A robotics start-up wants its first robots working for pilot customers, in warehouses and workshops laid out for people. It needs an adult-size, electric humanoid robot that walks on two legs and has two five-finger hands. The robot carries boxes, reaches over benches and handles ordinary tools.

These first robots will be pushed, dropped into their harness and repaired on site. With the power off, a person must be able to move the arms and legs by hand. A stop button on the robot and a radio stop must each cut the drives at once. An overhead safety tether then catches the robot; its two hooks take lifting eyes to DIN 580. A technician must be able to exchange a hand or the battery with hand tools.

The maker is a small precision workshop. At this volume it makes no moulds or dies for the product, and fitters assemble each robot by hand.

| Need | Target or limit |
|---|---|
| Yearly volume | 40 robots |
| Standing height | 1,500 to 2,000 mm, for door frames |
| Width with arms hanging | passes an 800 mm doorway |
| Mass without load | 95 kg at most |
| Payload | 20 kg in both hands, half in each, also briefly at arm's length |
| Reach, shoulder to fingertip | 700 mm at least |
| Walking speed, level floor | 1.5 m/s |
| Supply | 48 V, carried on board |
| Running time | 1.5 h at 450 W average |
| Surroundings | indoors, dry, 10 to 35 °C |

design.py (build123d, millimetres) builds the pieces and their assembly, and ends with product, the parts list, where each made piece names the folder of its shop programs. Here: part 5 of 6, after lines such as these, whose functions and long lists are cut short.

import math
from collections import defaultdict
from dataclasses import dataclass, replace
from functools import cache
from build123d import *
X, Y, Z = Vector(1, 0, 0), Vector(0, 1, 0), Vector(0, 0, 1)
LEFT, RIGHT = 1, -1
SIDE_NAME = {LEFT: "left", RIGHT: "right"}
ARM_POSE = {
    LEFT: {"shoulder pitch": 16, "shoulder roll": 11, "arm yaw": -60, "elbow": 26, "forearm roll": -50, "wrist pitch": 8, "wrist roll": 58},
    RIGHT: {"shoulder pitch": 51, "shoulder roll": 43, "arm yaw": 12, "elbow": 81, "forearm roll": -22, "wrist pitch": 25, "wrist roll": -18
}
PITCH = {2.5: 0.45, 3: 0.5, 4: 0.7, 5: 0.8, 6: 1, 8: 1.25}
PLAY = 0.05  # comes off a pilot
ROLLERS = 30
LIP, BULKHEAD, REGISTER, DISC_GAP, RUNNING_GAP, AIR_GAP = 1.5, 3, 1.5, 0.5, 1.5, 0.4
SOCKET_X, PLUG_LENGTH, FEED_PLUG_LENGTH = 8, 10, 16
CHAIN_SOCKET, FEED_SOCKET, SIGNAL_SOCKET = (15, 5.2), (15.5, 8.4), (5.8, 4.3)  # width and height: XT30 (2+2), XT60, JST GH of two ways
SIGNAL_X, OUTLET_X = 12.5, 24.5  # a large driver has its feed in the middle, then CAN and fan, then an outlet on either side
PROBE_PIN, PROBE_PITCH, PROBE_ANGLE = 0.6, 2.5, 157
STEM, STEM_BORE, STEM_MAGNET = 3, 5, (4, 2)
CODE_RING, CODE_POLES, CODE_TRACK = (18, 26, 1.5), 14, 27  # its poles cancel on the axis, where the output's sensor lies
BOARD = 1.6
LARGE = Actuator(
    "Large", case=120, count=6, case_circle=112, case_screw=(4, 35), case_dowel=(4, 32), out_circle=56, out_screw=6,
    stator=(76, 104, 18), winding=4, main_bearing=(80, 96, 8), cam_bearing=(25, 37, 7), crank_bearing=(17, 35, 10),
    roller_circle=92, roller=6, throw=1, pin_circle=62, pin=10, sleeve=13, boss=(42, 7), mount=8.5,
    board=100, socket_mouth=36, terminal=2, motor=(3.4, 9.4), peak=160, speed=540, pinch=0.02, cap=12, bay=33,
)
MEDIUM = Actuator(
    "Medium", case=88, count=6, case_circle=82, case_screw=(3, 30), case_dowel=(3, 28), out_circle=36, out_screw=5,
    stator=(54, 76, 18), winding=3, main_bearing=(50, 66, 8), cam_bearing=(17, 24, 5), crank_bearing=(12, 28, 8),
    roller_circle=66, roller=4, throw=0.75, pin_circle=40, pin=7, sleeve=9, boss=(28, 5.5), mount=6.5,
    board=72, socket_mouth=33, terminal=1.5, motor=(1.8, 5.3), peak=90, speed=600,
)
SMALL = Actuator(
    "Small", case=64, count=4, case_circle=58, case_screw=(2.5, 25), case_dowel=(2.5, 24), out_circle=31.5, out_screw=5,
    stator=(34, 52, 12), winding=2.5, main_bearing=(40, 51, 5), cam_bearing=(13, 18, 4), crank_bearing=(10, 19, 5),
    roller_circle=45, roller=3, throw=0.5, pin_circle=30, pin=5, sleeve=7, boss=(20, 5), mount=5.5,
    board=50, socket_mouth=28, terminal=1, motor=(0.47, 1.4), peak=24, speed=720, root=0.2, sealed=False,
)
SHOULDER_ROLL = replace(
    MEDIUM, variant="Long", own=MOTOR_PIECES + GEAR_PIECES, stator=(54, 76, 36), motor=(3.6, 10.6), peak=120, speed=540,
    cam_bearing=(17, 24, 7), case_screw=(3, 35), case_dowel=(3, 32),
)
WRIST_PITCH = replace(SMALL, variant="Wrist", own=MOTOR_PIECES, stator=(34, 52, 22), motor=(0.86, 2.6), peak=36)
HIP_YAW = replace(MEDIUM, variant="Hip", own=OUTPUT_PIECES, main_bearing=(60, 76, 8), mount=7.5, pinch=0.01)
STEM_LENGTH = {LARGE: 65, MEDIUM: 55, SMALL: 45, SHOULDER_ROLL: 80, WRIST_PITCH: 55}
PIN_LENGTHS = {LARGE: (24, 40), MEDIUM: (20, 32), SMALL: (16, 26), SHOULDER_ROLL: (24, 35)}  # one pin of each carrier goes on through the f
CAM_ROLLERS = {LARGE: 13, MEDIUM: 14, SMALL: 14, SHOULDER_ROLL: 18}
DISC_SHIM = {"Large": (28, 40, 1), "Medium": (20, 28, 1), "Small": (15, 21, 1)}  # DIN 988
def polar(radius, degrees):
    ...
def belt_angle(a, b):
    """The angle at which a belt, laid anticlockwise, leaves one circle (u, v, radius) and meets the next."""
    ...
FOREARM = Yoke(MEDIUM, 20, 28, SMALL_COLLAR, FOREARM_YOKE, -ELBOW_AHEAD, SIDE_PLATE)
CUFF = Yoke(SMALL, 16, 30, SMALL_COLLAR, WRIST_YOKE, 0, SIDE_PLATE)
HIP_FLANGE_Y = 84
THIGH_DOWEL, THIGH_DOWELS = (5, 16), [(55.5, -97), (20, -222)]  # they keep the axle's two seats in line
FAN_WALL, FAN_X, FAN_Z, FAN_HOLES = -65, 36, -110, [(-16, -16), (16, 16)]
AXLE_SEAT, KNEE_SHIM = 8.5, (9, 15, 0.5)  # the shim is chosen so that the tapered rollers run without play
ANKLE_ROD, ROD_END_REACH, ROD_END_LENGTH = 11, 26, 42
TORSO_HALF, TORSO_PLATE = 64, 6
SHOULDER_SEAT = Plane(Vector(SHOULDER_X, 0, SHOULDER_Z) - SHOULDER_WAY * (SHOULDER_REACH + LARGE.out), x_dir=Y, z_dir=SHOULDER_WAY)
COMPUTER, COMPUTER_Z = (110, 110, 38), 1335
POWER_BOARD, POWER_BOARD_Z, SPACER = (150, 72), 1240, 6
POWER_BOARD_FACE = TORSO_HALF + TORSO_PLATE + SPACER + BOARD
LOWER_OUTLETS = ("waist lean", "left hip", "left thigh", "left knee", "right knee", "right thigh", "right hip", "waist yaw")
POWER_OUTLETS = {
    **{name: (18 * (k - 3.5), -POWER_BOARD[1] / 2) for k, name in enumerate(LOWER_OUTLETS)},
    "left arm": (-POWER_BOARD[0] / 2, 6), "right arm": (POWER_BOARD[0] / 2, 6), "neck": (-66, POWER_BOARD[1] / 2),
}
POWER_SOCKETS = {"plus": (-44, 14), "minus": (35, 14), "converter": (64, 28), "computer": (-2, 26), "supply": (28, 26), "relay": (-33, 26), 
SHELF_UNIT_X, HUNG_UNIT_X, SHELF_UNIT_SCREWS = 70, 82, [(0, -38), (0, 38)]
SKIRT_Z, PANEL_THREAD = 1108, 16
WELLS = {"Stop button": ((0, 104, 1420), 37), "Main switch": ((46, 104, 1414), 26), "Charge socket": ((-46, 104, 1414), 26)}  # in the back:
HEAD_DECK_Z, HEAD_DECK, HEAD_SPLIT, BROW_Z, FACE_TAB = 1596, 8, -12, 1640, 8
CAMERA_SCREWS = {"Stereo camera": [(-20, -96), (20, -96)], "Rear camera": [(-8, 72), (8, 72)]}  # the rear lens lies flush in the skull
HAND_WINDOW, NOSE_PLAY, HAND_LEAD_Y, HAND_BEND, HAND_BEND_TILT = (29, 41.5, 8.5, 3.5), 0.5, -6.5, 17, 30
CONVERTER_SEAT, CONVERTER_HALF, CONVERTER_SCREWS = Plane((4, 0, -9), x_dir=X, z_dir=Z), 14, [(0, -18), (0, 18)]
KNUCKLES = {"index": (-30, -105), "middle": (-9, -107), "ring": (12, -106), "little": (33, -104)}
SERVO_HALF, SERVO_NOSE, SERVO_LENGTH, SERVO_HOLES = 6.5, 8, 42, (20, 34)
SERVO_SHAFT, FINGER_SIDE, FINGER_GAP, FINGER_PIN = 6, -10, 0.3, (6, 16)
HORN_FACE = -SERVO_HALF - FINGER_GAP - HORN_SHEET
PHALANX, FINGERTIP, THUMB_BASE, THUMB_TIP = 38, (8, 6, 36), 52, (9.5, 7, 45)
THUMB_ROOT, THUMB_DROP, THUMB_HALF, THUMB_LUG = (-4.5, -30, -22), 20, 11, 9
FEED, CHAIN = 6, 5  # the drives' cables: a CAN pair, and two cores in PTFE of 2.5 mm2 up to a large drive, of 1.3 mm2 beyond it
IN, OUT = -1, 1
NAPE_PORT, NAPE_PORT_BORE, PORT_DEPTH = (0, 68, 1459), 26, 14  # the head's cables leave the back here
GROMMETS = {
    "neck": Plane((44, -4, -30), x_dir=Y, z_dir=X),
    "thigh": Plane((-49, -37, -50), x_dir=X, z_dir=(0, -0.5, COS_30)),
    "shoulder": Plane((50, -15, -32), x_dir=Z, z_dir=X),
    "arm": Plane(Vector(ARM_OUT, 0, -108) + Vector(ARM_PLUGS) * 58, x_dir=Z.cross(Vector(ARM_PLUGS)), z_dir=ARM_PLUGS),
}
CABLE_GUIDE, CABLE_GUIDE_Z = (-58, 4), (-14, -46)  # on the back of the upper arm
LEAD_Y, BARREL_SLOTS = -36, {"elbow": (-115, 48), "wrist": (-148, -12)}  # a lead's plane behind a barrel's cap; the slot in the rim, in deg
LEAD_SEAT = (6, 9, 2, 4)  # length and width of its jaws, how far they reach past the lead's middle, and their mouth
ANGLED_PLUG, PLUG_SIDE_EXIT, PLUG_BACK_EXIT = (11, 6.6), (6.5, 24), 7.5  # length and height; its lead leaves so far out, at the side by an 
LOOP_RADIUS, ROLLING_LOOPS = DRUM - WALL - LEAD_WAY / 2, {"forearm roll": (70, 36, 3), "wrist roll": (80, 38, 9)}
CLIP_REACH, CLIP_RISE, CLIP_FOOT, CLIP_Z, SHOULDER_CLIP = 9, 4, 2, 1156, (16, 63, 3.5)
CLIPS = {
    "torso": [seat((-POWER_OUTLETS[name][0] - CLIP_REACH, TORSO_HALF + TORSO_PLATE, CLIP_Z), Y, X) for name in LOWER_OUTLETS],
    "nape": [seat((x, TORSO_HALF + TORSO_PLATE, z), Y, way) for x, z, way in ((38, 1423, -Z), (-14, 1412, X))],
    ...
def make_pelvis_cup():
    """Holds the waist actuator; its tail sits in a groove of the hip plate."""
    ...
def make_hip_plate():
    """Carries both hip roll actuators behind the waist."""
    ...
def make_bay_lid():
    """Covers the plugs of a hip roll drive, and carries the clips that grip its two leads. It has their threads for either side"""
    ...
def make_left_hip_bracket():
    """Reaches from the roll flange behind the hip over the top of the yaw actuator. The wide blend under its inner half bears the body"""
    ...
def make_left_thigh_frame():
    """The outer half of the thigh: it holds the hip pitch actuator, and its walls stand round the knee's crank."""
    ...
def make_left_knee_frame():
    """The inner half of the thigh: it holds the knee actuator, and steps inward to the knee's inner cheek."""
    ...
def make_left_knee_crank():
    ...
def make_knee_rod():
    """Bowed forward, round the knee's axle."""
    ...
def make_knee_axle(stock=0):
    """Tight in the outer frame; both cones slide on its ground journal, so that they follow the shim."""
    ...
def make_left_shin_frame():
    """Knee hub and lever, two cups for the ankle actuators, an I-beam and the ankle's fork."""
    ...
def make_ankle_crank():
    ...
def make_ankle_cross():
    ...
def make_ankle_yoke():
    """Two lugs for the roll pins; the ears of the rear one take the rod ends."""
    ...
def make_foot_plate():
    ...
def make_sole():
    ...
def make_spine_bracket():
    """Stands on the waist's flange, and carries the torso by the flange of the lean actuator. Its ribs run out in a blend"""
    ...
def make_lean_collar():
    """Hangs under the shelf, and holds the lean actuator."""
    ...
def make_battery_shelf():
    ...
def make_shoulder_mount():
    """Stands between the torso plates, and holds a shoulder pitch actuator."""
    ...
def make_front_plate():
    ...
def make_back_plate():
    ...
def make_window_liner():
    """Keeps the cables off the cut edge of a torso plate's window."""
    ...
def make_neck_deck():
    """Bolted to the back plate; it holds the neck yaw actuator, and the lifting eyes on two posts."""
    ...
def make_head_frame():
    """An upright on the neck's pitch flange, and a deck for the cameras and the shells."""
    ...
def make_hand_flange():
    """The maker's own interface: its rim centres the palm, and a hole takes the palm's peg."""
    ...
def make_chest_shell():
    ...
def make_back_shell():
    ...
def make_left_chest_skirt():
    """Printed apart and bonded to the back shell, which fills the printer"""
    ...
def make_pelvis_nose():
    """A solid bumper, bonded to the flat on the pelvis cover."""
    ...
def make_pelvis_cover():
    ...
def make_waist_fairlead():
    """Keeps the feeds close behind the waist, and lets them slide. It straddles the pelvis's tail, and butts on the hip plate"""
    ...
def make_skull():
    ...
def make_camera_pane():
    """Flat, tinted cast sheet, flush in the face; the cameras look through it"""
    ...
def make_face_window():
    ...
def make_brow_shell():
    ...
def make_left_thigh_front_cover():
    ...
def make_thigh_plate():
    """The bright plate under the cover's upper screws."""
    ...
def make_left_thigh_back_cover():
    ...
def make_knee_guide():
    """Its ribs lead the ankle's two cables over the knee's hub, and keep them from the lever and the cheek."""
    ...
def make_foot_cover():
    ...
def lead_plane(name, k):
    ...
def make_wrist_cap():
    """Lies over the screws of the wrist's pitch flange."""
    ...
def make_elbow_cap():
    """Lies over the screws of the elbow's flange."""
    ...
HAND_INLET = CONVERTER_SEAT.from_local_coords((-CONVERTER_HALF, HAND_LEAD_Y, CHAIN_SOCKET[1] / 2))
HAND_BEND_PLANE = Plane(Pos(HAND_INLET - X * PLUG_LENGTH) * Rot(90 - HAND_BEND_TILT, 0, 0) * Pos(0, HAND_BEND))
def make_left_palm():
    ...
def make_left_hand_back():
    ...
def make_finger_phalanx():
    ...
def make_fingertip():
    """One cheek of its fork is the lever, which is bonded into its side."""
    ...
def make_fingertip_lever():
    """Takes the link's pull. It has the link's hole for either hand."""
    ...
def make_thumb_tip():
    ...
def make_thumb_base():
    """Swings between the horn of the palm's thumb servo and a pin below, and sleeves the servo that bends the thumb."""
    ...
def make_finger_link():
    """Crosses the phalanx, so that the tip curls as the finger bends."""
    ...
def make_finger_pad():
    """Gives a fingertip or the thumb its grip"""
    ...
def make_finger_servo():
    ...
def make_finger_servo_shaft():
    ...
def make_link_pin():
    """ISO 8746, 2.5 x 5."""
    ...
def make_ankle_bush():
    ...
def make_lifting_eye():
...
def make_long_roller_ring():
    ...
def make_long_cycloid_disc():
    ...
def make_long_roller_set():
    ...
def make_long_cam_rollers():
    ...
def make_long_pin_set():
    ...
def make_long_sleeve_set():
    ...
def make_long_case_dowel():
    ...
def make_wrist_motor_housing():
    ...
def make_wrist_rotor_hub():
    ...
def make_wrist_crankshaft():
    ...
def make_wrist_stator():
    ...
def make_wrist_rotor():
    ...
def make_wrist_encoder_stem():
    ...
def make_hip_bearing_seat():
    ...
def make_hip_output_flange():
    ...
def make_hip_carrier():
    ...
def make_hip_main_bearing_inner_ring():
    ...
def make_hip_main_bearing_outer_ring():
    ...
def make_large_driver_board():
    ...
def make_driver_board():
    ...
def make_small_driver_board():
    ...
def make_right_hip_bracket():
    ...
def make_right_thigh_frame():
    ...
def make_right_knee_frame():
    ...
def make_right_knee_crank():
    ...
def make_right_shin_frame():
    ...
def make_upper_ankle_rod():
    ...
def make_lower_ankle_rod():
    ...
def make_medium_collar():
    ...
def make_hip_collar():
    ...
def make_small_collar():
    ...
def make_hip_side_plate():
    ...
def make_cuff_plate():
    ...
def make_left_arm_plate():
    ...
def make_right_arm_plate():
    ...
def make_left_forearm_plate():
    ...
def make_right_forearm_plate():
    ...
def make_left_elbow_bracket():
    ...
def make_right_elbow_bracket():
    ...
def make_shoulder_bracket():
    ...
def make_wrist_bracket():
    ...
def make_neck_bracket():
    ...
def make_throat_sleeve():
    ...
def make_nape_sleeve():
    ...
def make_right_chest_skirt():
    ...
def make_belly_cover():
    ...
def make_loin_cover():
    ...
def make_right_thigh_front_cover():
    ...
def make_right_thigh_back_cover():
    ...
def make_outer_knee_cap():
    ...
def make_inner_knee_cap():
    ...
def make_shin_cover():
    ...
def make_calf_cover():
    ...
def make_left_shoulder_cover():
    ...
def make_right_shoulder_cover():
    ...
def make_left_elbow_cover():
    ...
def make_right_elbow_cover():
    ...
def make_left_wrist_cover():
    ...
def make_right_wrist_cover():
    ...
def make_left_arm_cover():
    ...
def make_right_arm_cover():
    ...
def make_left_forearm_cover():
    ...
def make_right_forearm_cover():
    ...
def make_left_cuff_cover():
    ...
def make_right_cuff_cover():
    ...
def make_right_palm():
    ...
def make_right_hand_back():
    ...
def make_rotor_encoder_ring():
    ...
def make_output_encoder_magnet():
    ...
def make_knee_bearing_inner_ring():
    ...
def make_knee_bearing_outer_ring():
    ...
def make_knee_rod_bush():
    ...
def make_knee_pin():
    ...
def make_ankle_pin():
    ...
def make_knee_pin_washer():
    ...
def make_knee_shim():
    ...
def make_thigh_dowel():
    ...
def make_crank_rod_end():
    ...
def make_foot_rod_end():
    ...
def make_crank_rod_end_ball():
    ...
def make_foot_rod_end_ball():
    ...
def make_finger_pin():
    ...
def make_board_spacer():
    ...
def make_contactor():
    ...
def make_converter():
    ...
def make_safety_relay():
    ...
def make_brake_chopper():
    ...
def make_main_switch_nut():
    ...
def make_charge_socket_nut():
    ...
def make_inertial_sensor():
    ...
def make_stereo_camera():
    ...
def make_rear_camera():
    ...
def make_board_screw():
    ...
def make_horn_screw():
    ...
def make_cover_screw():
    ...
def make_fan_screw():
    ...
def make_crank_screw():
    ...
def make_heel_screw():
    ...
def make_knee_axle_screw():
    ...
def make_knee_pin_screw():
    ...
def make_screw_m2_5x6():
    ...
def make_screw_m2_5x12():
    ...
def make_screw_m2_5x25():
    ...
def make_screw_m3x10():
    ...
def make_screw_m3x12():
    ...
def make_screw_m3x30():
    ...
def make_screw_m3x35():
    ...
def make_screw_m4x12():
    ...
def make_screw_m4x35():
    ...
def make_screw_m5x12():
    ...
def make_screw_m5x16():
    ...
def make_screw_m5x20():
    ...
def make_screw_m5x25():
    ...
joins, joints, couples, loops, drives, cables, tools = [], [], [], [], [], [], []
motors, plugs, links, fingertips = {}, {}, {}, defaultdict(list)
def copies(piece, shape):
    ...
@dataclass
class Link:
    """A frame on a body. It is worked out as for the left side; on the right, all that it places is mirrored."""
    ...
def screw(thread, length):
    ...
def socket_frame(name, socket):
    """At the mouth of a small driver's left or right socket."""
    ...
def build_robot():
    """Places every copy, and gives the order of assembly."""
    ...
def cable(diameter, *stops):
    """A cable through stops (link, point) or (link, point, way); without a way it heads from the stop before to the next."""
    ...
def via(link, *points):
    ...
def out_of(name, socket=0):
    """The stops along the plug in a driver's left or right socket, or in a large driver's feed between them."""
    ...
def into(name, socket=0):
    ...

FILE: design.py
def outlet(name):
    """The stops along a plug on the power board's edge, and through the clip under it, if it has one."""
    (x, y), (u, v) = POWER_OUTLETS[name], polar(1, outlet_turn(name) - 90)
    (_, high), length = (CHAIN_SOCKET, PLUG_LENGTH) if name == "neck" else (FEED_SOCKET, FEED_PLUG_LENGTH)
    mouth, way = Vector(-x, POWER_BOARD_FACE + high / 2, POWER_BOARD_Z + y), Vector(-u, 0, v)
    stops = [(links["torso"], mouth + way * along, way) for along in (0, length)]
    return stops + [clip(links["torso"], "torso", k) for k, clipped in enumerate(LOWER_OUTLETS) if clipped == name]


def terminal(name, way):
    """The stop on top of an upright socket or stud of the power board."""
    x, y = POWER_SOCKETS[name]
    return links["torso"], (-x, POWER_BOARD_FACE + 8, POWER_BOARD_Z + y), way


def clip(link, name, k=0, way=1):
    return link.at(CLIPS[name][k]), (0, -CLIP_REACH, CLIP_RISE), X * way


def grommet(link, name, hole, way):
    return link.at(GROMMETS[name]), (SOCKET_X * hole, 0, 0), Z * way


def seated(link, name, k=0):
    """The stops at both ends of a cover's seat."""
    return [(link.at(lead_plane(name, k)), (way * LEAD_SEAT[0] / 2, 0, 0), X) for way in (-1, 1)]


def arc(start, end):
    """The stops along a bend of one radius, from one stop to another."""
    link, at, way = start
    edge = Edge.make_tangent_arc(at, way, (link.frame.inverse() * end[0].frame * Pos(end[1])).position)
    return [start, *((link, edge @ share, edge % share) for share in (0.25, 0.5, 0.75)), end]


def angled_inlet(name):
    return socket_frame(name, -1), (0, -PLUG_BACK_EXIT, -ANGLED_PLUG[1]), Z


def rolling_loop(link, yoke, turned, name):
    """From a roll drive's outlet round its collar, and back over the link that it turns. The bend rolls half as far as the joint turns."""
    (bend, leaves, height), (out, slant), roll = ROLLING_LOOPS[name], PLUG_SIDE_EXIT, ARM_POSE[link.side][name]
    drum, cup = link.at(Pos(yoke.aside, 0, 0)), yoke.collar
    flat = 90 + belt_angle((0, 0, cup.holds.ring / 2), (cup.half - 2, cup.pad_y - 2, 2))  # from here the collar runs straight to its pad
    top = yoke.seat_z - cup.holds.housing_foot + BOARD + ANGLED_PLUG[1] / 2
    radius, bend = (top + yoke.length - height) / 2, bend - roll / 2

    def stop(frame, angle, z, heading):
        along, up = polar(1, heading)
        return frame.at(Rot(0, 0, -min(angle, flat))), (-math.radians(max(angle - flat, 0)) * LOOP_RADIUS, -LOOP_RADIUS, z), (-along, 0, up)

    stops = [(socket_frame(link.named(name), 1), (CHAIN_SOCKET[0] / 2, -out, -ANGLED_PLUG[1] / 2), (*polar(1, slant), 0))]
    for turn in range(0, 181, 45):
        rise, reach = polar(radius, turn)
        stops.append(stop(drum, bend + math.degrees(reach / LOOP_RADIUS), top - radius + rise, -turn))
    return [*stops, stop(turned, leaves, height, 180)]


# The slack for the arm's yaw slides through the guide: its bow above the guide, and its coil round the post in the elbow cover.
YAW_SLACK = {
    LEFT: ([(97, 45, -128)], [(-44, -1, -76), (9, -11, -81), (36, 14, -45), (29, -5, -16), (11, -23, -18), (-5, -26, -46)]),
    RIGHT: ([(85, 51, -115), (80, 66, -132)], [(-39, -2, -78), (20, 1, -76), (37, 8, -42), (29, -4, -22), (10, -18, -23), (-2, -25, -48)]),
}
ELBOW_SLACK = {LEFT: (-14, LEAD_Y - 2, -139), RIGHT: (7, LEAD_Y - 2, -133)}  # its bow, behind the barrel's cap


def leg_cables(side):
    """Three chains, each for one large and one medium drive. Between two grips lies the slack for the joints' whole range.

    All four leads to the hip slide through the waist's fairlead. The knee's slack bows toward the inside of the leg, away from the rod."""
    torso, pelvis = (Link(links[name].body, links[name].frame, side) for name in ("torso", "pelvis"))
    named = torso.named
    hip, thigh, shin = links[named("hip roll")].at(Pos(0, -HIP_FLANGE_Y, 0)), links[named("hip pitch")], links[named("knee")]
    lid, cup = links[named("bay lid")], links[named("hip yaw collar")]
    roll, yaw, pitch, knee = map(named, ("hip roll", "hip yaw", "hip pitch", "knee crank"))
    cable(
        FEED, *outlet(named("hip")), *via(torso, (42, 70, 1107)),
        *via(pelvis, (38, 57, 1014), (22, 77, 987), (13, 95, 987), (7, 127, 1021), (12, 145, 1023), (21, 158, 1012)), clip(lid, "lid", 0, -1), *into(roll),
    )
    cable(
        CHAIN, *out_of(roll, -1), clip(lid, "lid", 1), *via(pelvis, (35, 152, 1016), (18, 136, 1025), (8, 103, 1017), (36, 73, 986)), *via(hip, (36, 61, 50)),
        clip(hip, "hip", 2), *via(hip, (38, 71, -43), (1, 54, -62), (-1, 23, -59)), clip(cup, "collar"), *into(yaw, -1),
    )
    cable(
        FEED, *outlet(named("thigh")), *via(torso, (24, 71, 1093)), *via(pelvis, (11, 65, 1006), (17, 71, 986), (27, 81, 978), (48, 101, 981)),
        *via(hip, (4, 107, 64), (41, 95, 51)), clip(hip, "hip", 0),
        *via(hip, (44, -10, 38), (16, -47, -18)), *via(thigh, (-45, -73, 26)), grommet(thigh, "thigh", 1, IN), *via(thigh, (-40, -58, -103), (-14, -58, -104)), *into(pitch),
    )
    cable(
        FEED, *outlet(named("knee")), *via(torso, (10, 71, 1078)), *via(pelvis, (13, 78, 985), (22, 72, 970), (38, 60, 965)),
        *via(hip, (11, 39, 67), (39, 40, 57)), clip(hip, "hip", 1),
        *via(hip, (36, 29, -18), (5, -33, -41)), *via(thigh, (-63, -76, 20)), grommet(thigh, "thigh", -1, IN), *into(knee),
    )
    cable(
        CHAIN, *out_of(knee, 1), *via(thigh, (-52, -62, -92), (-36, -73, -98), (-20, -72, -139)), clip(thigh, "thigh", 0),
        *via(thigh, (-40, -56, -246), (-65, -33, -263), (-64, -31, -280), (-37, -58, -301), (-22, -49, -323)), clip(shin, "shin", 0), *into(named("upper ankle crank"), 1),
    )
    cable(
        CHAIN, *out_of(pitch, -1), *via(thigh, (-18, -59, -60), (-12, -65, -138)), clip(thigh, "thigh", 1),
        *via(thigh, (-16, -57, -242), (-55, -57, -262), (-58, -59, -281), (-21, -63, -306), (-8, -59, -325)), clip(shin, "shin", 1, -1),
        *via(shin, (5, -51, -45), (21, -61, -78), (31, -60, -108)), *into(named("lower ankle crank"), -1),
    )
    fan_socket = plugs[pitch][0], (-SIGNAL_X * side, -LARGE.socket_mouth, LARGE.housing_foot - BOARD - SIGNAL_SOCKET[1] / 2), -Y
    cable(2, fan_socket, (fan_socket[0], Vector(fan_socket[1]) - Y * 24, -Y), *via(thigh, (-10, -53, -81), (-6, -62, -95), (4, -68, -106)), (thigh, (FAN_X - 20, FAN_WALL - 5, FAN_Z), X))


def arm_cables(side):
    """One chain down the arm. It lies outside round the shoulder and down to the guide, and from there on under the covers."""
    torso = Link(links["torso"].body, links["torso"].frame, side)
    named = torso.named
    shoulder, arm, elbow, forearm, wrist, cuff, hand = (links[named(name)] for name in ARM_POSE[side])
    palm, thumb = links[named("palm")], links[named("thumb base")]

    def hop(start, out, stops, end, socket):
        cable(CHAIN, *out_of(named(start), out), *stops, *into(named(end), socket))

    def loop(name, *points):
        """A loop round a twisting joint goes half as far as the joint."""
        return via(links[named(name)].at(Rot(0, 0, -ARM_POSE[side][name] / 2)), *points)

    cable(FEED, *outlet(named("arm")), *via(torso, (110, 84, 1260), (96, 81, 1297)), *into(named("shoulder pitch")))
    hop("shoulder pitch", 1, [
        *via(torso, (63, 61, 1342), (47, 41, 1360), (62, 21, 1372)), clip(torso.at(SHOULDER_SEAT), "shoulder", way=-1),
        *loop("shoulder pitch", (61, 25, -20), (37, 56, -25), (27, 63, -45), (39, 50, -68), (67, 27, -53)), grommet(shoulder, "shoulder", 1, IN), *via(shoulder, (29, -18, -24), (6, -28, -31)),
    ], "shoulder roll", -1)
    hop("shoulder roll", 1, [
        *via(shoulder, (12, -31, -41), (31, -17, -37)), grommet(shoulder, "shoulder", -1, OUT), *via(shoulder, (70, 2, -51), (41, 55, -90)),
        *via(arm, (48, 65, -23), (94, 42, -92)), grommet(arm, "arm", -1, IN),
    ], "arm yaw", 1)
    outside, inside = YAW_SLACK[side]
    hop("arm yaw", -1, [
        grommet(arm, "arm", 1, OUT), *via(arm, *outside), *((elbow, (*CABLE_GUIDE, z), -Z) for z in CABLE_GUIDE_Z), *via(elbow, *inside),
    ], "elbow", -1)
    bows = {"elbow": (elbow, ELBOW_SLACK[side]), "wrist": (cuff, (7, LEAD_Y, -16))}
    for start, link, cover, end in (("elbow", elbow, "elbow", "forearm roll"), ("wrist pitch", wrist, "wrist", "wrist roll")):
        (mouth, plug), (entry, grip) = out_of(named(start), 1), seated(link, cover)
        cable(CHAIN, mouth, *arc(plug, entry), grip, bows[cover], angled_inlet(named(end)))
    cable(
        CHAIN, *rolling_loop(forearm, FOREARM, wrist, "forearm roll"), *seated(wrist, "wrist", 1),
        *via(wrist, (32, -28, -17), (38, -12, -16), (29, 2, -12), (11, 3, -9), (-6, -14, -15)), *into(named("wrist pitch"), -1),
    )
    bend = palm.at(HAND_BEND_PLANE)
    cable(
        CHAIN, *rolling_loop(cuff, CUFF, hand.at(Rot(0, 0, -90)), "wrist roll"),
        *arc((bend, (-HAND_BEND, 0, 0), -Y), (bend, (0, -HAND_BEND, 0), X)), (palm, HAND_INLET, X),
    )
    hub = CONVERTER_SEAT.origin.Z
    for y, z in KNUCKLES.values():
        cable(2.6, (palm, (12, y / 3, hub), -Z), *via(palm, (12, 0.8 * y - 3, -30), (9, y - 2, -48)), (palm, (4, y, z + SERVO_LENGTH), -Z))
    x, y, z = THUMB_ROOT
    cable(2.6, (palm, (x, 0, hub), -Z), (palm, (x, 0, z + SERVO_HALF), -Z))
    cable(2.6, (palm, (6, -8, hub), -Z), *via(palm, (6, -7, -29), (-1, -11, -39)), *((thumb, (0, v, -THUMB_DROP), -Y) for v in (8, SERVO_LENGTH - THUMB_BASE)))


def trunk_cables():
    torso, pelvis, neck, head = (links[name] for name in ("torso", "pelvis", "neck", "head"))

    def lead(diameter, start, points, end):
        """Between two units of the torso; each end is a terminal of the power board, or a point and a way."""
        cable(diameter, (torso, *start[-2:]), *via(torso, *points), (torso, *end[-2:]))

    cable(FEED, *outlet("waist lean"), *via(torso, (67, 72, 1110), (85, 53, 1103), (84, 35, 1121)), *into("waist lean"))
    cable(
        FEED, *outlet("waist yaw"), *via(torso, (-31, 59, 1082)), *via(pelvis, (-3, 60, 1024), (0, 73, 993), (4, 137, 954), (3, 144, 925), (1, 123, 903)),
        clip(pelvis, "tail"), *into("waist yaw"),
    )
    cable(CHAIN, *outlet("neck"), *via(torso, (79, 86, 1322), (74, 87, 1405), (84, 62, 1424), (66, 29, 1409)), *into("neck yaw", 1))
    cable(
        CHAIN, *out_of("neck yaw", -1), *via(torso, (96, 33, 1419), (95, 70, 1410)), clip(torso, "nape", 0), *via(torso, (7, 77, 1444)),
        *via(neck, (41, -19, -19), (71, -54, -35), (84, -27, -36)), grommet(neck, "neck", -1, IN), *via(neck, (14, -16, -38)), *into("neck pitch", 1),
    )
    for way, y in ((-1, CAMERA_SCREWS["Stereo camera"][0][1] + 10), (1, CAMERA_SCREWS["Rear camera"][0][1] - 10)):  # side by side in their clips
        x = 1.5 * way - 5
        stops = [(torso, (x, TORSO_HALF + TORSO_PLATE + CLIP_RISE, z), Z) for z in (CLIPS["nape"][1].origin.Z, NAPE_PORT[2])]
        stops += [*via(head, (x, 100, 1490), (x, 94, 1520), (x, 62, 1546), (x, 62, 1576)), *((head, (x, v, HEAD_DECK_Z - CLIP_RISE), -Y) for v in (44, 28)), (head, (x, 15, 1604), Z)]
        cable(3, (torso, (x, 79, 1390), Z), *stops, (head, (0, y, HEAD_DECK_Z + 21), Y * way))
    lead(CHAIN, terminal("chopper", Y), [(-32, 110, 1234), (-65, 93, 1201), (-77, 68, 1190)], ((-HUNG_UNIT_X, 31, 1186), -Y))
    # The battery's leads: plus through the contactor, minus, the converter's supply, the main switch and the charge socket.
    lead(6, ((44, -79, 1241), X), [(68, -82, 1248), (85, -71, 1265), (81, -38, 1273)], ((70, -18, 1246), -Z))
    lead(6, ((70, 18, 1246), Z), [(75, 35, 1275), (79, 85, 1290), (64, 104, 1275)], terminal("plus", -X - Y))
    lead(6, ((-44, -79, 1241), -X), [(-74, -81, 1252), (-89, -67, 1262), (-87, 8, 1257), (-91, 91, 1287), (-72, 105, 1278)], terminal("minus", X - Y))
    lead(4, ((-44, -79, 1280), -X), [(-77, -75, 1279), (-86, -56, 1272)], ((-62, -18, 1232), -Z))
    lead(3, ((44, -79, 1304), X), [(71, -78, 1300), (84, -61, 1293), (72, 2, 1286), (78, 60, 1296), (84, 95, 1339), (68, 93, 1404)], ((53, 86, 1414), -X))
    lead(4, ((-44, -79, 1304), -X), [(-73, -77, 1299), (-84, -60, 1292), (-73, 2, 1285), (-78, 58, 1297), (-78, 87, 1341), (-68, 88, 1404)], ((-52, 88, 1414), X))
    # 12 V to the power board and on to the computer, and the eleven CAN pairs.
    lead(4, ((-62, 18, 1232), Z), [(-76, 41, 1269), (-91, 73, 1281), (-81, 104, 1276)], terminal("converter", -Y))
    for name in ("supply", "computer"):
        lead(4, terminal(name, Y), [], ((-POWER_SOCKETS[name][0], 100, COMPUTER_Z - COMPUTER[1] / 2), Z))
    # The safety relay's leads: to the battery's enable input, the power board, the contactor's coil and mirror contact, and the stop button.
    lead(3, ((74, -31, 1184), -Y), [(74, -68, 1185), (66, -81, 1202)], ((44, -81, 1214), -X))
    lead(4, ((74, 31, 1184), Y), [(72, 74, 1190), (56, 108, 1221), (38, 106, 1256)], terminal("relay", -Y))
    lead(4, ((100, 0, 1188), X), [(115, 0, 1205)], ((90, 0, 1224), -X))
    lead(4, ((90, 31, 1184), Y), [(91, 72, 1193), (89, 107, 1259), (70, 96, 1373), (40, 87, 1405)], ((7.5, 84, 1420), -X))
    lead(3, ((72, -77, 1276), X), [(89, -69, 1273), (101, -34, 1262), (99, 33, 1264), (93, 68, 1284), (76, 89, 1311)], ((55, 92, 1320), -X))  # inertial sensor


def lay_cables():
    for side in (LEFT, RIGHT):
        leg_cables(side)
        arm_cables(side)
    trunk_cables()


# ---------------------------------------------------------------- what each piece is
FRAME, PLATE = ("aluminium 7075-T6", "#2a2a2d anodised aluminium"), ("aluminium 6061-T6", "#2a2a2d anodised aluminium")
# The alloy steel is bought quenched and tempered.
STEEL, STAINLESS, BOARD_STOCK = ("alloy steel 42CrMo4", "blackened steel"), ("stainless steel 304", "stainless steel"), ("FR4", "green plastic")
COVER, GREY_COVER, GLOSS_COVER, HAND = ("PA12", "#303032 paint"), ("PA12", "#4d4c49 paint"), ("PA12", "#141416 paint"), ("PA12", "#62666a paint")
CAP_SCREWS = [(2.5, 6), (2.5, 12), (2.5, 25), (3, 10), (3, 12), (3, 30), (3, 35), (4, 12), (4, 35), (5, 12), (5, 16), (5, 20), (5, 25), (6, 8), (6, 16), (6, 20), (6, 25)]
SERVO = "micro servo 12 V 8 W, coreless motor with planetary and self-locking worm gearbox 600:1, encoder and steel horn"
ROD_ENDS = {"Crank": ("rod end SA8E, ISO 12240-4, bore 8, male M8", 4), "Foot": ("high-misalignment rod end, bore 8, ball 16 wide, male M8", 14)}


def made(stock, *names):
    return {name: {"folder": name.lower().replace(" ", "_"), "material": stock[0], "finish": stock[1]} for name in names}


def bought(name, grams, material="steel", finish="steel", threads=()):
    return {"bought": name, "grams": grams, "material": material, "finish": finish, "threads": list(threads)}


def thread(size, start, run, male=False, pitch=None):
    return {"male": male, "d": size, "pitch": pitch or PITCH[size], "from": Vector(start), "to": Vector(start) + run}


def rings(piece, name, grams=None):
    """Both rings of a bearing."""
    return {f"{piece} {ring} ring": bought(name, round(grams * share, 1)) if grams else {"bought": name} for ring, share in (("inner", 0.32), ("outer", 0.68))}


def motor_pieces(size, stator_grams, rotor_grams):
    rated, peak = size.motor
    motor = f"frameless brushless motor {size.stator[1]} x {size.stator[2]}, {CODE_POLES} poles, 48 V, {rated} N m rated, {peak} N m peak, with thermistor and pin terminals"
    return {
        **made(FRAME, size.piece("motor housing"), size.piece("rotor hub")),
        **made(("case-hardening steel 16MnCr5", "steel"), size.piece("crankshaft")),
        size.piece("stator"): bought(motor, stator_grams, finish="copper"),
        size.piece("rotor"): bought(motor, rotor_grams),
        size.piece("encoder stem"): {"bought": f"ISO2338 {STEM}x{STEM_LENGTH[size]}"},
    }


def gear_pieces(size, roller_grams, cam_grams, pin_grams, sleeve_grams, shim_grams):
    cam, bore, width = size.cam_bearing
    kind = "full-complement roller assembly" if size is SHOULDER_ROLL else "roller and cage assembly"
    return {
        **made(FRAME, size.piece("rear cap"), size.piece("roller ring")),
        **made(("bearing steel 100Cr6", "steel"), size.piece("cycloid disc")),
        **made(("PA12", "black plastic"), size.piece("cable gate")),
        size.piece("roller set"): bought(f"{ROLLERS} hardened rollers, {size.roller} x {size.gear_top - size.gear_foot - 0.2:.1f}, graded by 0.002 to suit the discs, greased", roller_grams),
        size.piece("cam rollers"): bought(f"{kind} {cam} x {bore} x {width}, {CAM_ROLLERS[size]} hardened rollers, graded by 0.002, greased", cam_grams),
        size.piece("pin set"): bought("{} hardened dowel pins ISO 8734, {} x {}, one of them {} long".format(size.count, size.pin, *PIN_LENGTHS[size]), pin_grams),
        size.piece("sleeve set"): bought(f"{size.count} hardened and ground steel bushes, {size.pin} x {size.sleeve} x {2 * (width + DISC_GAP):g}, graded by 0.002, greased", sleeve_grams),
        size.piece("case dowel"): {"bought": "ISO2338 {}x{}".format(*size.case_dowel)},
        size.piece("disc shim"): bought("shim washer DIN 988, {} x {} x {}".format(*DISC_SHIM[size.name]), shim_grams),
        size.piece("receptacle set"): bought(f"5 pin receptacles with spring contacts, gold-plated: three for pins of {size.terminal}, two for {PROBE_PIN}", 0.2, "brass", "brass"),
    }


def output_pieces(size, bearing_name, grams):
    return {
        **made(FRAME, size.piece("bearing seat"), size.piece("output flange")),
        **made(STEEL, size.piece("carrier")),
        **rings(size.piece("main bearing"), "crossed roller bearing {}, {} x {} x {}".format(bearing_name, *size.main_bearing), grams),
    }


def registers(size):
    """The two pilots that keep an actuator's case in line are H7/h7 on their sizes as drawn."""
    bore, pilot, rear, front = size.stator[1] / 2, (size.stator[1] - PLAY) / 2, size.gear_foot - 1, size.gear_top + 1
    fits = {"motor housing": ("h7", pilot, [rear]), "roller ring": ("H7", bore, [rear, front]), "bearing seat": ("h7", pilot, [front])}
    return {
        size.piece(name): {"general": "ISO 2768-fH", "features": [{"at": [radius, 0, z], "size": fit} for z in levels]}
        for name, (fit, radius, levels) in fits.items()
    }


PANEL_STEM = thread(PANEL_THREAD, (0, 0, 0), Z * -12, True, 1)
PIECES = {
    **motor_pieces(LARGE, 560, 100),
    **motor_pieces(MEDIUM, 300, 68),
    **motor_pieces(SHOULDER_ROLL, 555, 136),
    **motor_pieces(SMALL, 112, 27),
    **motor_pieces(WRIST_PITCH, 185, 50),
    **gear_pieces(LARGE, 105, 22, 98, 38, 5),
    **gear_pieces(MEDIUM, 35, 5.8, 40, 13, 2.4),
    **gear_pieces(SHOULDER_ROLL, 47, 9.3, 47, 18, 2.4),
    **gear_pieces(SMALL, 16, 2.4, 11, 5.3, 1.3),
    **output_pieces(LARGE, "CRBS808VUU, full complement, sealed", 122),
    **output_pieces(MEDIUM, "RA5008UU, sealed", 80),
    **output_pieces(HIP_YAW, "CRBS608VUU, full complement, sealed", 94),
    **output_pieces(SMALL, "CRBT405A", 26),
    # All crank bearings have C3 clearance, and two seals, which keep the grease from the motor.
    **rings("Large crank bearing", "BEARING 6003"),
    **rings("Medium crank bearing", "BEARING 6001"),
    **rings("Small crank bearing", "BEARING 6800"),
    **rings("Knee bearing", "tapered roller bearing 32004 X, 20 x 42 x 15", 100),
    **made(BOARD_STOCK, "Large driver board", "Driver board", "Small driver board", "Power board"),
    **made(FRAME, "Pelvis cup", "Hip plate", "Left knee crank", "Right knee crank", "Knee rod", "Ankle yoke", "Spine bracket", "Lean collar", "Shoulder mount", "Hand flange",
           "Back plate", "Left hip bracket", "Right hip bracket", "Left thigh frame", "Right thigh frame", "Left knee frame", "Right knee frame",
           "Left shin frame", "Right shin frame", "Upper ankle rod", "Lower ankle rod", "Medium collar", "Hip collar", "Small collar",
           "Hip side plate", "Cuff plate", "Left arm plate", "Right arm plate", "Left forearm plate", "Right forearm plate", "Left elbow bracket",
           "Right elbow bracket", "Shoulder bracket", "Wrist bracket", "Neck bracket"),
    **made(PLATE, "Bay lid", "Foot plate", "Battery shelf", "Front plate", "Neck deck", "Head frame"),
    **made(STEEL, "Knee axle", "Ankle crank", "Ankle cross"),
    **made(STAINLESS, "Finger link", "Thigh plate"),
    **made(("rubber", "black rubber"), "Sole"),
    **made(("rubber", "grey rubber"), "Finger pad"),
    **made((FRAME[0], HAND[1]), "Fingertip lever"),
    **made(COVER, "Chest shell", "Back shell", "Left chest skirt", "Right chest skirt", "Belly cover", "Loin cover", "Wrist cap", "Elbow cap",
           "Left shoulder cover", "Right shoulder cover", "Left elbow cover", "Right elbow cover", "Left wrist cover", "Right wrist cover",
           "Left arm cover", "Right arm cover", "Left forearm cover", "Right forearm cover", "Left cuff cover", "Right cuff cover"),
    **made(GLOSS_COVER, "Throat sleeve", "Nape sleeve", "Pelvis cover", "Skull", "Brow shell", "Outer knee cap", "Inner knee cap", "Knee guide",
           "Waist fairlead", "Shin cover", "Calf cover"),
    **made(("PA12", "#9a9b9d paint"), "Pelvis nose"),
    **made(GREY_COVER, "Foot cover", "Left thigh front cover", "Right thigh front cover", "Left thigh back cover", "Right thigh back cover"),
    **made(("resin", "#15151a gloss plastic"), "Face window"),
    **made(("acrylic", "#15151a gloss plastic"), "Camera pane"),
    **made(("PA12", "black plastic"), "Window liner"),
    **made(HAND, "Left palm", "Right palm", "Left hand back", "Right hand back", "Finger phalanx", "Fingertip", "Thumb base", "Thumb tip"),
    **{screw(size, length): {"bought": f"ISO4762 M{size}x{length}"} for size, length in CAP_SCREWS},  # class 12.9
    "Board screw, thread lock": {"bought": "ISO7380 M2.5x6"},
    "Horn screw, thread lock": {"bought": "ISO7380 M2.5x6"},
    "Cover screw": {"bought": "ISO7380 M3x8"},
    "Fan screw": {"bought": "ISO7380 M3x16"},
    "Crank screw, thread lock": {"bought": "ISO7380 M8x20"},
    "Heel screw, thread lock": {"bought": "ISO7380 M8x25"},
    "Knee axle screw, thread lock": {"bought": "ISO7380 M8x20"},
    "Knee pin screw, thread lock": {"bought": "ISO7380 M4x8"},
    "Thigh dowel": {"bought": "ISO2338 {}x{}".format(*THIGH_DOWEL)},
    "Finger pin": {"bought": "ISO2338 {}x{}".format(*FINGER_PIN)},
    "Threaded insert": {"bought": "INSERT M3x4"},
    "Output encoder magnet": {"bought": "MAGNET 4x2"},  # magnetised across its diameter
    "Rotor encoder ring": bought("encoder ring magnet {1} x {0} x {2}, {3} poles on its face".format(*CODE_RING, CODE_POLES), 3.1, "neodymium", "nickel"),
    "Knee pin": bought("hardened dowel pin with M8 thread ISO 8735, 16 x 35", 50, threads=[thread(8, (0, 0, 0), Z * -12)]),
    "Ankle pin": bought("hardened dowel pin with M6 thread ISO 8735, 10 x 28", 15, threads=[thread(6, (0, 0, 0), Z * -10)]),
    "Knee pin washer": bought("large washer ISO 7093, M4", 0.8),
    "Knee shim": bought("shim washer DIN 988, {} x {} x {}".format(*KNEE_SHIM), 0.4),
    "Cable clip": bought("cable clamp, P-shaped, for 5 to 6", 0.5, "PA6", "black plastic"),
    "Cable grommet": bought("split oval grommet for a slot of 33 x 11, gripping two cables of 5 to 6", 2.5, "rubber", "black rubber"),
    "Angled plug": bought("XT30 (2+2) plug, overmoulded at an angle on its lead", 3, "PA6", "black plastic"),
    "Link pin": bought("grooved pin with round head ISO 8746, 2.5 x 5", 0.3),
    "Knee rod bush": bought("wrapped plain bush 16 x 18 x 12, steel lined with acetal, greased, bore 16.04 to 16.11 as fitted", 4.5),
    "Ankle bush": bought("flanged plain bush 10 x 12 x 11, steel lined with acetal, greased, bore 10.04 to 10.11 as fitted", 3.5),
    **{f"{where} rod end, thread lock": bought(name, 24, threads=[thread(8, (0, 0, -ROD_END_LENGTH), Z * 22, True)]) for where, (name, _) in ROD_ENDS.items()},
    **{f"{where} rod end ball": bought(name, grams) for where, (name, grams) in ROD_ENDS.items()},
    "Lifting eye": bought("lifting eye bolt DIN 580, M8", 55, threads=[thread(8, (0, 0, 0), Z * -13, True)]),
    "Board spacer": bought("spacer 3.2 x 6 x 6", 0.3, "aluminium", "aluminium"),
    "Finger servo": bought(SERVO, 32, finish="#55585c paint", threads=[thread(2.5, (way * SERVO_NOSE, 0, z), X * -4.5 * way) for way in (1, -1) for z in SERVO_HOLES]),
    "Finger servo shaft": bought(SERVO, 4, threads=[thread(2.5, (0, HORN_FACE, 0), Y * 6)]),
    "Fan": bought("fan 40 x 40 x 10, 12 V 1 W", 14, "PBT", "black plastic"),
    "Battery": bought("lithium-ion battery 13S4P, 48 V 20 Ah, cased, protected and switched by its management board, with thermistors, main outlet with enable input and 100 A fuse, 5 A outlet, 7 A charge inlet and keyed plugs", 4800, "aluminium", "dark grey paint"),
    "Computer": bought("embedded computer 12 V 60 W, with heat sink, fan, radio and twelve CAN ports", 750, "aluminium", "aluminium"),
    "Contactor": bought("DC contactor 100 A, coil 12 V, with pre-charge and mirror contact", 190, "PBT", "black plastic"),
    "Safety relay": bought("safety relay 12 V, two undelayed channels, with contact monitoring, reset and receiver for a radio stop", 70, "PBT", "yellow plastic"),
    "Brake chopper": bought("shunt regulator 56 V, 25 W, 800 W for 2 s", 85, "aluminium", "aluminium"),
    "Converter": bought("DC-DC converter 48 V to 12 V, 200 W", 130, "aluminium", "aluminium"),
    "Hand converter": bought("DC-DC converter 48 V to 12 V, 50 W, with XT30 (2+2) inlet and a hub of six latching servo sockets", 14, "epoxy", "black plastic"),
    "Inertial sensor": bought("inertial measurement unit, 5 V", 16, "aluminium", "red paint"),
    "Stereo camera": bought("stereo and colour camera, USB 5 V", 75, "aluminium", "black paint", [thread(3, (x, 0, 0), Z * 5) for x, _ in CAMERA_SCREWS["Stereo camera"]]),
    "Rear camera": bought("wide-angle camera, USB 5 V", 24, "aluminium", "black paint", [thread(3, (x, 0, 0), Z * 5) for x, _ in CAMERA_SCREWS["Rear camera"]]),
    "Stop button": bought("emergency stop button, 16 mm, two NC contacts", 22, "PA6", "red plastic", [PANEL_STEM]),
    "Main switch": bought("latching push switch, 16 mm, 60 V 1 A", 14, "stainless steel", "stainless steel", [PANEL_STEM]),
    "Charge socket": bought("panel socket GX16, three contacts, 125 V 7 A", 9, "zinc", "nickel", [PANEL_STEM]),
    **{f"{piece} nut": bought("panel nut M16 x 1", 3.5, "brass", "nickel", [thread(PANEL_THREAD, (0, 0, 0), Z * 4, False, 1)]) for piece in WELLS},
}


def both(**moves):
    """The same move for the left and the right limb."""
    return {f"{side} {name.replace('_', ' ')}": angle for side in SIDE_NAME.values() for name, angle in moves.items()}


def arms_at(*angles):
    """The move that brings both arms to these angles, from the shoulder down."""
    return {f"{SIDE_NAME[side]} {name}": angle - pose[name] for side, pose in ARM_POSE.items() for name, angle in zip(pose, angles)}


STEP = {"hip roll": 8, "hip yaw": 12, "hip pitch": 36, "knee": 48, "ankle pitch": 14, "ankle roll": -8}
GRIP = both(**{f"{finger} finger": 50 for finger in KNUCKLES}, thumb=30, thumb_swing=-50)
SCENES = [
    (0.6, {"right arm yaw": 30, "right wrist pitch": -25}),
    (0.6, {"right arm yaw": 0, "right wrist pitch": 5}),
    (1.1, {"waist yaw": 30, "neck yaw": 12, "neck pitch": 15, **arms_at(48, 30, 12, 30, -10, -10, 0)}),
    (0.8, {**GRIP, **arms_at(24, 30, 12, 94, -10, -10, 0)}),
    (0.8, {"waist yaw": 0, "waist lean": -10, "neck yaw": 0, "neck pitch": 0, **{f"left {name}": angle for name, angle in STEP.items()}}),
    (0.5, {"waist lean": 0, **{f"left {name}": 0 for name in STEP}}),
    (0.6, {"waist lean": 10, **{f"right {name}": angle for name, angle in STEP.items()}}),
    (0.5, {"waist lean": 0, **{f"right {name}": 0 for name in STEP}}),
]


def show():
    rest = {one["joint"]: 0 for one in drives}
    pose, moves = rest, []
    for seconds, move in [*SCENES, (1, rest)]:
        pose = {**pose, **move}
        moves.append({"move": pose, "seconds": seconds})
    return moves


if __name__ == "__main__":
    order = build_robot()
    lay_cables()
    assembly = Compound(children=[
        *copies("Large motor housing", make_large_motor_housing()),  # Large motor housing
        *copies("Large rotor hub", make_large_rotor_hub()),  # Large rotor hub
        *copies("Large crankshaft", make_large_crankshaft()),  # Large crankshaft
        *copies("Large stator", make_large_stator()),  # Large stator
        *copies("Large rotor", make_large_rotor()),  # Large rotor
        *copies("Large encoder stem", make_large_encoder_stem()),  # Large encoder stem
        *copies("Large bearing seat", make_large_bearing_seat()),  # Large bearing seat
        *copies("Large output flange", make_large_output_flange()),  # Large output flange
        *copies("Large carrier", make_large_carrier()),  # Large carrier
        *copies("Large main bearing inner ring", make_large_main_bearing_inner_ring()),  # Large main bearing inner ring
        *copies("Large main bearing outer ring", make_large_main_bearing_outer_ring()),  # Large main bearing outer ring
        *copies("Large rear cap", make_large_rear_cap()),  # Large rear cap
        *copies("Large cable gate", make_large_cable_gate()),  # Large cable gate
        *copies("Large receptacle set", make_large_receptacle_set()),  # Large receptacle set
        *copies("Large roller ring", make_large_roller_ring()),  # Large roller ring
        *copies("Large cycloid disc", make_large_cycloid_disc()),  # Large cycloid disc
        *copies("Large roller set", make_large_roller_set()),  # Large roller set
        *copies("Large cam rollers", make_large_cam_rollers()),  # Large cam rollers
        *copies("Large pin set", make_large_pin_set()),  # Large pin set
        *copies("Large sleeve set", make_large_sleeve_set()),  # Large sleeve set
        *copies("Large case dowel", make_large_case_dowel()),  # Large case dowel
        *copies("Large disc shim", make_large_disc_shim()),  # Large disc shim
        *copies("Large crank bearing inner ring", make_large_crank_bearing_inner_ring()),  # Large crank bearing inner ring
        *copies("Large crank bearing outer ring", make_large_crank_bearing_outer_ring()),  # Large crank bearing outer ring
        *copies("Medium motor housing", make_medium_motor_housing()),  # Medium motor housing
        *copies("Medium rotor hub", make_medium_rotor_hub()),  # Medium rotor hub
        *copies("Medium crankshaft", make_medium_crankshaft()),  # Medium crankshaft
        *copies("Medium stator", make_medium_stator()),  # Medium stator
        *copies("Medium rotor", make_medium_rotor()),  # Medium rotor
        *copies("Medium encoder stem", make_medium_encoder_stem()),  # Medium encoder stem
        *copies("Medium bearing seat", make_medium_bearing_seat()),  # Medium bearing seat
        *copies("Medium output flange", make_medium_output_flange()),  # Medium output flange
        *copies("Medium carrier", make_medium_carrier()),  # Medium carrier
        *copies("Medium main bearing inner ring", make_medium_main_bearing_inner_ring()),  # Medium main bearing inner ring
        *copies("Medium main bearing outer ring", make_medium_main_bearing_outer_ring()),  # Medium main bearing outer ring
        *copies("Medium rear cap", make_medium_rear_cap()),  # Medium rear cap
        *copies("Medium cable gate", make_medium_cable_gate()),  # Medium cable gate
        *copies("Medium receptacle set", make_medium_receptacle_set()),  # Medium receptacle set
        *copies("Medium roller ring", make_medium_roller_ring()),  # Medium roller ring
        *copies("Medium cycloid disc", make_medium_cycloid_disc()),  # Medium cycloid disc
        *copies("Medium roller set", make_medium_roller_set()),  # Medium roller set
        *copies("Medium cam rollers", make_medium_cam_rollers()),  # Medium cam rollers
        *copies("Medium pin set", make_medium_pin_set()),  # Medium pin set
        *copies("Medium sleeve set", make_medium_sleeve_set()),  # Medium sleeve set
        *copies("Medium case dowel", make_medium_case_dowel()),  # Medium case dowel
        *copies("Medium disc shim", make_medium_disc_shim()),  # Medium disc shim
        *copies("Medium crank bearing inner ring", make_medium_crank_bearing_inner_ring()),  # Medium crank bearing inner ring
        *copies("Medium crank bearing outer ring", make_medium_crank_bearing_outer_ring()),  # Medium crank bearing outer ring

        *copies("Small motor housing", make_small_motor_housing()),  # Small motor housing
        *copies("Small rotor hub", make_small_rotor_hub()),  # Small rotor hub
        *copies("Small crankshaft", make_small_crankshaft()),  # Small crankshaft
        *copies("Small stator", make_small_stator()),  # Small stator
        *copies("Small rotor", make_small_rotor()),  # Small rotor
        *copies("Small encoder stem", make_small_encoder_stem()),  # Small encoder stem
        *copies("Small bearing seat", make_small_bearing_seat()),  # Small bearing seat
        *copies("Small output flange", make_small_output_flange()),  # Small output flange
        *copies("Small carrier", make_small_carrier()),  # Small carrier
        *copies("Small main bearing inner ring", make_small_main_bearing_inner_ring()),  # Small main bearing inner ring
        *copies("Small main bearing outer ring", make_small_main_bearing_outer_ring()),  # Small main bearing outer ring
        *copies("Small rear cap", make_small_rear_cap()),  # Small rear cap
        *copies("Small cable gate", make_small_cable_gate()),  # Small cable gate
        *copies("Small receptacle set", make_small_receptacle_set()),  # Small receptacle set
        *copies("Small roller ring", make_small_roller_ring()),  # Small roller ring
        *copies("Small cycloid disc", make_small_cycloid_disc()),  # Small cycloid disc
        *copies("Small roller set", make_small_roller_set()),  # Small roller set
        *copies("Small cam rollers", make_small_cam_rollers()),  # Small cam rollers
        *copies("Small pin set", make_small_pin_set()),  # Small pin set
        *copies("Small sleeve set", make_small_sleeve_set()),  # Small sleeve set
        *copies("Small case dowel", make_small_case_dowel()),  # Small case dowel
        *copies("Small disc shim", make_small_disc_shim()),  # Small disc shim
        *copies("Small crank bearing inner ring", make_small_crank_bearing_inner_ring()),  # Small crank bearing inner ring
        *copies("Small crank bearing outer ring", make_small_crank_bearing_outer_ring()),  # Small crank bearing outer ring
        *copies("Long motor housing", make_long_motor_housing()),  # Long motor housing
        *copies("Long rotor hub", make_long_rotor_hub()),  # Long rotor hub
        *copies("Long crankshaft", make_long_crankshaft()),  # Long crankshaft
        *copies("Long stator", make_long_stator()),  # Long stator
        *copies("Long rotor", make_long_rotor()),  # Long rotor
        *copies("Long encoder stem", make_long_encoder_stem()),  # Long encoder stem
        *copies("Long roller ring", make_long_roller_ring()),  # Long roller ring
        *copies("Long cycloid disc", make_long_cycloid_disc()),  # Long cycloid disc
        *copies("Long roller set", make_long_roller_set()),  # Long roller set
        *copies("Long cam rollers", make_long_cam_rollers()),  # Long cam rollers
        *copies("Long pin set", make_long_pin_set()),  # Long pin set
        *copies("Long sleeve set", make_long_sleeve_set()),  # Long sleeve set
        *copies("Long case dowel", make_long_case_dowel()),  # Long case dowel
        *copies("Wrist motor housing", make_wrist_motor_housing()),  # Wrist motor housing
        *copies("Wrist rotor hub", make_wrist_rotor_hub()),  # Wrist rotor hub
        *copies("Wrist crankshaft", make_wrist_crankshaft()),  # Wrist crankshaft
        *copies("Wrist stator", make_wrist_stator()),  # Wrist stator
        *copies("Wrist rotor", make_wrist_rotor()),  # Wrist rotor
        *copies("Wrist encoder stem", make_wrist_encoder_stem()),  # Wrist encoder stem
        *copies("Hip bearing seat", make_hip_bearing_seat()),  # Hip bearing seat
        *copies("Hip output flange", make_hip_output_flange()),  # Hip output flange
        *copies("Hip carrier", make_hip_carrier()),  # Hip carrier
        *copies("Hip main bearing inner ring", make_hip_main_bearing_inner_ring()),  # Hip main bearing inner ring
        *copies("Hip main bearing outer ring", make_hip_main_bearing_outer_ring()),  # Hip main bearing outer ring
        *copies("Large driver board", make_large_driver_board()),  # Large driver board
        *copies("Driver board", make_driver_board()),  # Driver board
        *copies("Small driver board", make_small_driver_board()),  # Small driver board
        *copies("Power board", make_power_board()),  # Power board
        *copies("Pelvis cup", make_pelvis_cup()),  # Pelvis cup
        *copies("Hip plate", make_hip_plate()),  # Hip plate
        *copies("Bay lid", make_bay_lid()),  # Bay lid
        *copies("Left knee crank", make_left_knee_crank()),  # Left knee crank
        *copies("Right knee crank", make_right_knee_crank()),  # Right knee crank
        *copies("Knee rod", make_knee_rod()),  # Knee rod
        *copies("Ankle yoke", make_ankle_yoke()),  # Ankle yoke
        *copies("Spine bracket", make_spine_bracket()),  # Spine bracket
        *copies("Lean collar", make_lean_collar()),  # Lean collar
        *copies("Shoulder mount", make_shoulder_mount()),  # Shoulder mount
        *copies("Hand flange", make_hand_flange()),  # Hand flange
        *copies("Back plate", make_back_plate()),  # Back plate
        *copies("Foot plate", make_foot_plate()),  # Foot plate
        *copies("Battery shelf", make_battery_shelf()),  # Battery shelf
        *copies("Front plate", make_front_plate()),  # Front plate
        *copies("Neck deck", make_neck_deck()),  # Neck deck
        *copies("Head frame", make_head_frame()),  # Head frame
        *copies("Left hip bracket", make_left_hip_bracket()),  # Left hip bracket
        *copies("Right hip bracket", make_right_hip_bracket()),  # Right hip bracket
        *copies("Left thigh frame", make_left_thigh_frame()),  # Left thigh frame
        *copies("Right thigh frame", make_right_thigh_frame()),  # Right thigh frame
        *copies("Left knee frame", make_left_knee_frame()),  # Left knee frame
        *copies("Right knee frame", make_right_knee_frame()),  # Right knee frame
        *copies("Left shin frame", make_left_shin_frame()),  # Left shin frame
        *copies("Right shin frame", make_right_shin_frame()),  # Right shin frame
        *copies("Knee axle", make_knee_axle()),  # Knee axle
        *copies("Ankle crank", make_ankle_crank()),  # Ankle crank
        *copies("Ankle cross", make_ankle_cross()),  # Ankle cross
        *copies("Upper ankle rod", make_upper_ankle_rod()),  # Upper ankle rod
        *copies("Lower ankle rod", make_lower_ankle_rod()),  # Lower ankle rod
        *copies("Finger link", make_finger_link()),  # Finger link
        *copies("Finger pad", make_finger_pad()),  # Finger pad
        *copies("Sole", make_sole()),  # Sole
        *copies("Medium collar", make_medium_collar()),  # Medium collar
        *copies("Hip collar", make_hip_collar()),  # Hip collar
        *copies("Fingertip lever", make_fingertip_lever()),  # Fingertip lever
        *copies("Small collar", make_small_collar()),  # Small collar
        *copies("Hip side plate", make_hip_side_plate()),  # Hip side plate
        *copies("Cuff plate", make_cuff_plate()),  # Cuff plate
        *copies("Left arm plate", make_left_arm_plate()),  # Left arm plate
        *copies("Right arm plate", make_right_arm_plate()),  # Right arm plate
        *copies("Left forearm plate", make_left_forearm_plate()),  # Left forearm plate
        *copies("Right forearm plate", make_right_forearm_plate()),  # Right forearm plate
        *copies("Left elbow bracket", make_left_elbow_bracket()),  # Left elbow bracket
        *copies("Right elbow bracket", make_right_elbow_bracket()),  # Right elbow bracket
        *copies("Shoulder bracket", make_shoulder_bracket()),  # Shoulder bracket
        *copies("Wrist bracket", make_wrist_bracket()),  # Wrist bracket
        *copies("Neck bracket", make_neck_bracket()),  # Neck bracket
        *copies("Chest shell", make_chest_shell()),  # Chest shell
        *copies("Back shell", make_back_shell()),  # Back shell
        *copies("Throat sleeve", make_throat_sleeve()),  # Throat sleeve
        *copies("Nape sleeve", make_nape_sleeve()),  # Nape sleeve
        *copies("Hand converter", make_hand_converter()),  # Hand converter
        *copies("Pelvis cover", make_pelvis_cover()),  # Pelvis cover
        *copies("Pelvis nose", make_pelvis_nose()),  # Pelvis nose
        *copies("Foot cover", make_foot_cover()),  # Foot cover
        *copies("Skull", make_skull()),  # Skull
        *copies("Brow shell", make_brow_shell()),  # Brow shell
        *copies("Face window", make_face_window()),  # Face window
        *copies("Left chest skirt", make_left_chest_skirt()),  # Left chest skirt
        *copies("Right chest skirt", make_right_chest_skirt()),  # Right chest skirt
        *copies("Belly cover", make_belly_cover()),  # Belly cover
        *copies("Loin cover", make_loin_cover()),  # Loin cover
        *copies("Thigh plate", make_thigh_plate()),  # Thigh plate
        *copies("Wrist cap", make_wrist_cap()),  # Wrist cap
        *copies("Left thigh front cover", make_left_thigh_front_cover()),  # Left thigh front cover
        *copies("Right thigh front cover", make_right_thigh_front_cover()),  # Right thigh front cover
        *copies("Left thigh back cover", make_left_thigh_back_cover()),  # Left thigh back cover
        *copies("Right thigh back cover", make_right_thigh_back_cover()),  # Right thigh back cover
        *copies("Outer knee cap", make_outer_knee_cap()),  # Outer knee cap
        *copies("Inner knee cap", make_inner_knee_cap()),  # Inner knee cap
        *copies("Knee guide", make_knee_guide()),  # Knee guide
        *copies("Waist fairlead", make_waist_fairlead()),  # Waist fairlead
        *copies("Shin cover", make_shin_cover()),  # Shin cover
        *copies("Calf cover", make_calf_cover()),  # Calf cover
        *copies("Left shoulder cover", make_left_shoulder_cover()),  # Left shoulder cover
        *copies("Right shoulder cover", make_right_shoulder_cover()),  # Right shoulder cover
        *copies("Left elbow cover", make_left_elbow_cover()),  # Left elbow cover
        *copies("Right elbow cover", make_right_elbow_cover()),  # Right elbow cover
        *copies("Left wrist cover", make_left_wrist_cover()),  # Left wrist cover
        *copies("Right wrist cover", make_right_wrist_cover()),  # Right wrist cover
        *copies("Left arm cover", make_left_arm_cover()),  # Left arm cover
        *copies("Right arm cover", make_right_arm_cover()),  # Right arm cover
        *copies("Left forearm cover", make_left_forearm_cover()),  # Left forearm cover
        *copies("Right forearm cover", make_right_forearm_cover()),  # Right forearm cover
        *copies("Left cuff cover", make_left_cuff_cover()),  # Left cuff cover
        *copies("Right cuff cover", make_right_cuff_cover()),  # Right cuff cover
        *copies("Left palm", make_left_palm()),  # Left palm
        *copies("Right palm", make_right_palm()),  # Right palm
        *copies("Left hand back", make_left_hand_back()),  # Left hand back
        *copies("Right hand back", make_right_hand_back()),  # Right hand back
        *copies("Finger phalanx", make_finger_phalanx()),  # Finger phalanx
        *copies("Fingertip", make_fingertip()),  # Fingertip
        *copies("Thumb base", make_thumb_base()),  # Thumb base
        *copies("Thumb tip", make_thumb_tip()),  # Thumb tip
        *copies("Finger servo", make_finger_servo()),  # Finger servo
        *copies("Finger servo shaft", make_finger_servo_shaft()),  # Finger servo shaft
        *copies("Link pin", make_link_pin()),  # Link pin
        *copies("Ankle bush", make_ankle_bush()),  # Ankle bush
        *copies("Cable clip", make_cable_clip()),  # Cable clip
        *copies("Lifting eye", make_lifting_eye()),  # Lifting eye
        *copies("Fan", make_fan()),  # Fan
        *copies("Battery", make_battery()),  # Battery
        *copies("Computer", make_computer()),  # Computer
        *copies("Stop button", make_stop_button()),  # Stop button
        *copies("Stop button nut", make_stop_button_nut()),  # Stop button nut
        *copies("Main switch", make_main_switch()),  # Main switch
        *copies("Main switch nut", make_main_switch_nut()),  # Main switch nut
        *copies("Charge socket", make_charge_socket()),  # Charge socket
        *copies("Charge socket nut", make_charge_socket_nut()),  # Charge socket nut
        *copies("Safety relay", make_safety_relay()),  # Safety relay
        *copies("Brake chopper", make_brake_chopper()),  # Brake chopper
        *copies("Window liner", make_window_liner()),  # Window liner
        *copies("Cable grommet", make_cable_grommet()),  # Cable grommet
        *copies("Angled plug", make_angled_plug()),  # Angled plug
        *copies("Camera pane", make_camera_pane()),  # Camera pane
        *copies("Elbow cap", make_elbow_cap()),  # Elbow cap
        *copies("Threaded insert", make_threaded_insert()),  # Threaded insert
        *copies("Rotor encoder ring", make_rotor_encoder_ring()),  # Rotor encoder ring
        *copies("Output encoder magnet", make_output_encoder_magnet()),  # Output encoder magnet
        *copies("Knee bearing inner ring", make_knee_bearing_inner_ring()),  # Knee bearing inner ring
        *copies("Knee bearing outer ring", make_knee_bearing_outer_ring()),  # Knee bearing outer ring
        *copies("Knee rod bush", make_knee_rod_bush()),  # Knee rod bush
        *copies("Knee pin", make_knee_pin()),  # Knee pin
        *copies("Ankle pin", make_ankle_pin()),  # Ankle pin
        *copies("Knee pin washer", make_knee_pin_washer()),  # Knee pin washer
        *copies("Knee shim", make_knee_shim()),  # Knee shim
        *copies("Thigh dowel", make_thigh_dowel()),  # Thigh dowel
        *copies("Crank rod end, thread lock", make_crank_rod_end()),  # Crank rod end, thread lock
        *copies("Foot rod end, thread lock", make_foot_rod_end()),  # Foot rod end, thread lock
        *copies("Crank rod end ball", make_crank_rod_end_ball()),  # Crank rod end ball
        *copies("Foot rod end ball", make_foot_rod_end_ball()),  # Foot rod end ball
        *copies("Finger pin", make_finger_pin()),  # Finger pin
        *copies("Board spacer", make_board_spacer()),  # Board spacer
        *copies("Contactor", make_contactor()),  # Contactor
        *copies("Converter", make_converter()),  # Converter
        *copies("Inertial sensor", make_inertial_sensor()),  # Inertial sensor
        *copies("Stereo camera", make_stereo_camera()),  # Stereo camera
        *copies("Rear camera", make_rear_camera()),  # Rear camera
        *copies("Board screw, thread lock", make_board_screw()),  # Board screw, thread lock
        *copies("Horn screw, thread lock", make_horn_screw()),  # Horn screw, thread lock
        *copies("Cover screw", make_cover_screw()),  # Cover screw
        *copies("Fan screw", make_fan_screw()),  # Fan screw
        *copies("Crank screw, thread lock", make_crank_screw()),  # Crank screw, thread lock
        *copies("Heel screw, thread lock", make_heel_screw()),  # Heel screw, thread lock
        *copies("Knee axle screw, thread lock", make_knee_axle_screw()),  # Knee axle screw, thread lock
        *copies("Knee pin screw, thread lock", make_knee_pin_screw()),  # Knee pin screw, thread lock
        *copies("Screw M2.5x6, thread lock", make_screw_m2_5x6()),  # Screw M2.5x6, thread lock
        *copies("Screw M2.5x12, thread lock", make_screw_m2_5x12()),  # Screw M2.5x12, thread lock
        *copies("Screw M2.5x25, thread lock", make_screw_m2_5x25()),  # Screw M2.5x25, thread lock
        *copies("Screw M3x10, thread lock", make_screw_m3x10()),  # Screw M3x10, thread lock
        *copies("Screw M3x12, thread lock", make_screw_m3x12()),  # Screw M3x12, thread lock
        *copies("Screw M3x30, thread lock", make_screw_m3x30()),  # Screw M3x30, thread lock
        *copies("Screw M3x35, thread lock", make_screw_m3x35()),  # Screw M3x35, thread lock
        *copies("Screw M4x12, thread lock", make_screw_m4x12()),  # Screw M4x12, thread lock
        *copies("Screw M4x35, thread lock", make_screw_m4x35()),  # Screw M4x35, thread lock
        *copies("Screw M5x12, thread lock", make_screw_m5x12()),  # Screw M5x12, thread lock
        *copies("Screw M5x16, thread lock", make_screw_m5x16()),  # Screw M5x16, thread lock
        *copies("Screw M5x20, thread lock", make_screw_m5x20()),  # Screw M5x20, thread lock
        *copies("Screw M5x25, thread lock", make_screw_m5x25()),  # Screw M5x25, thread lock
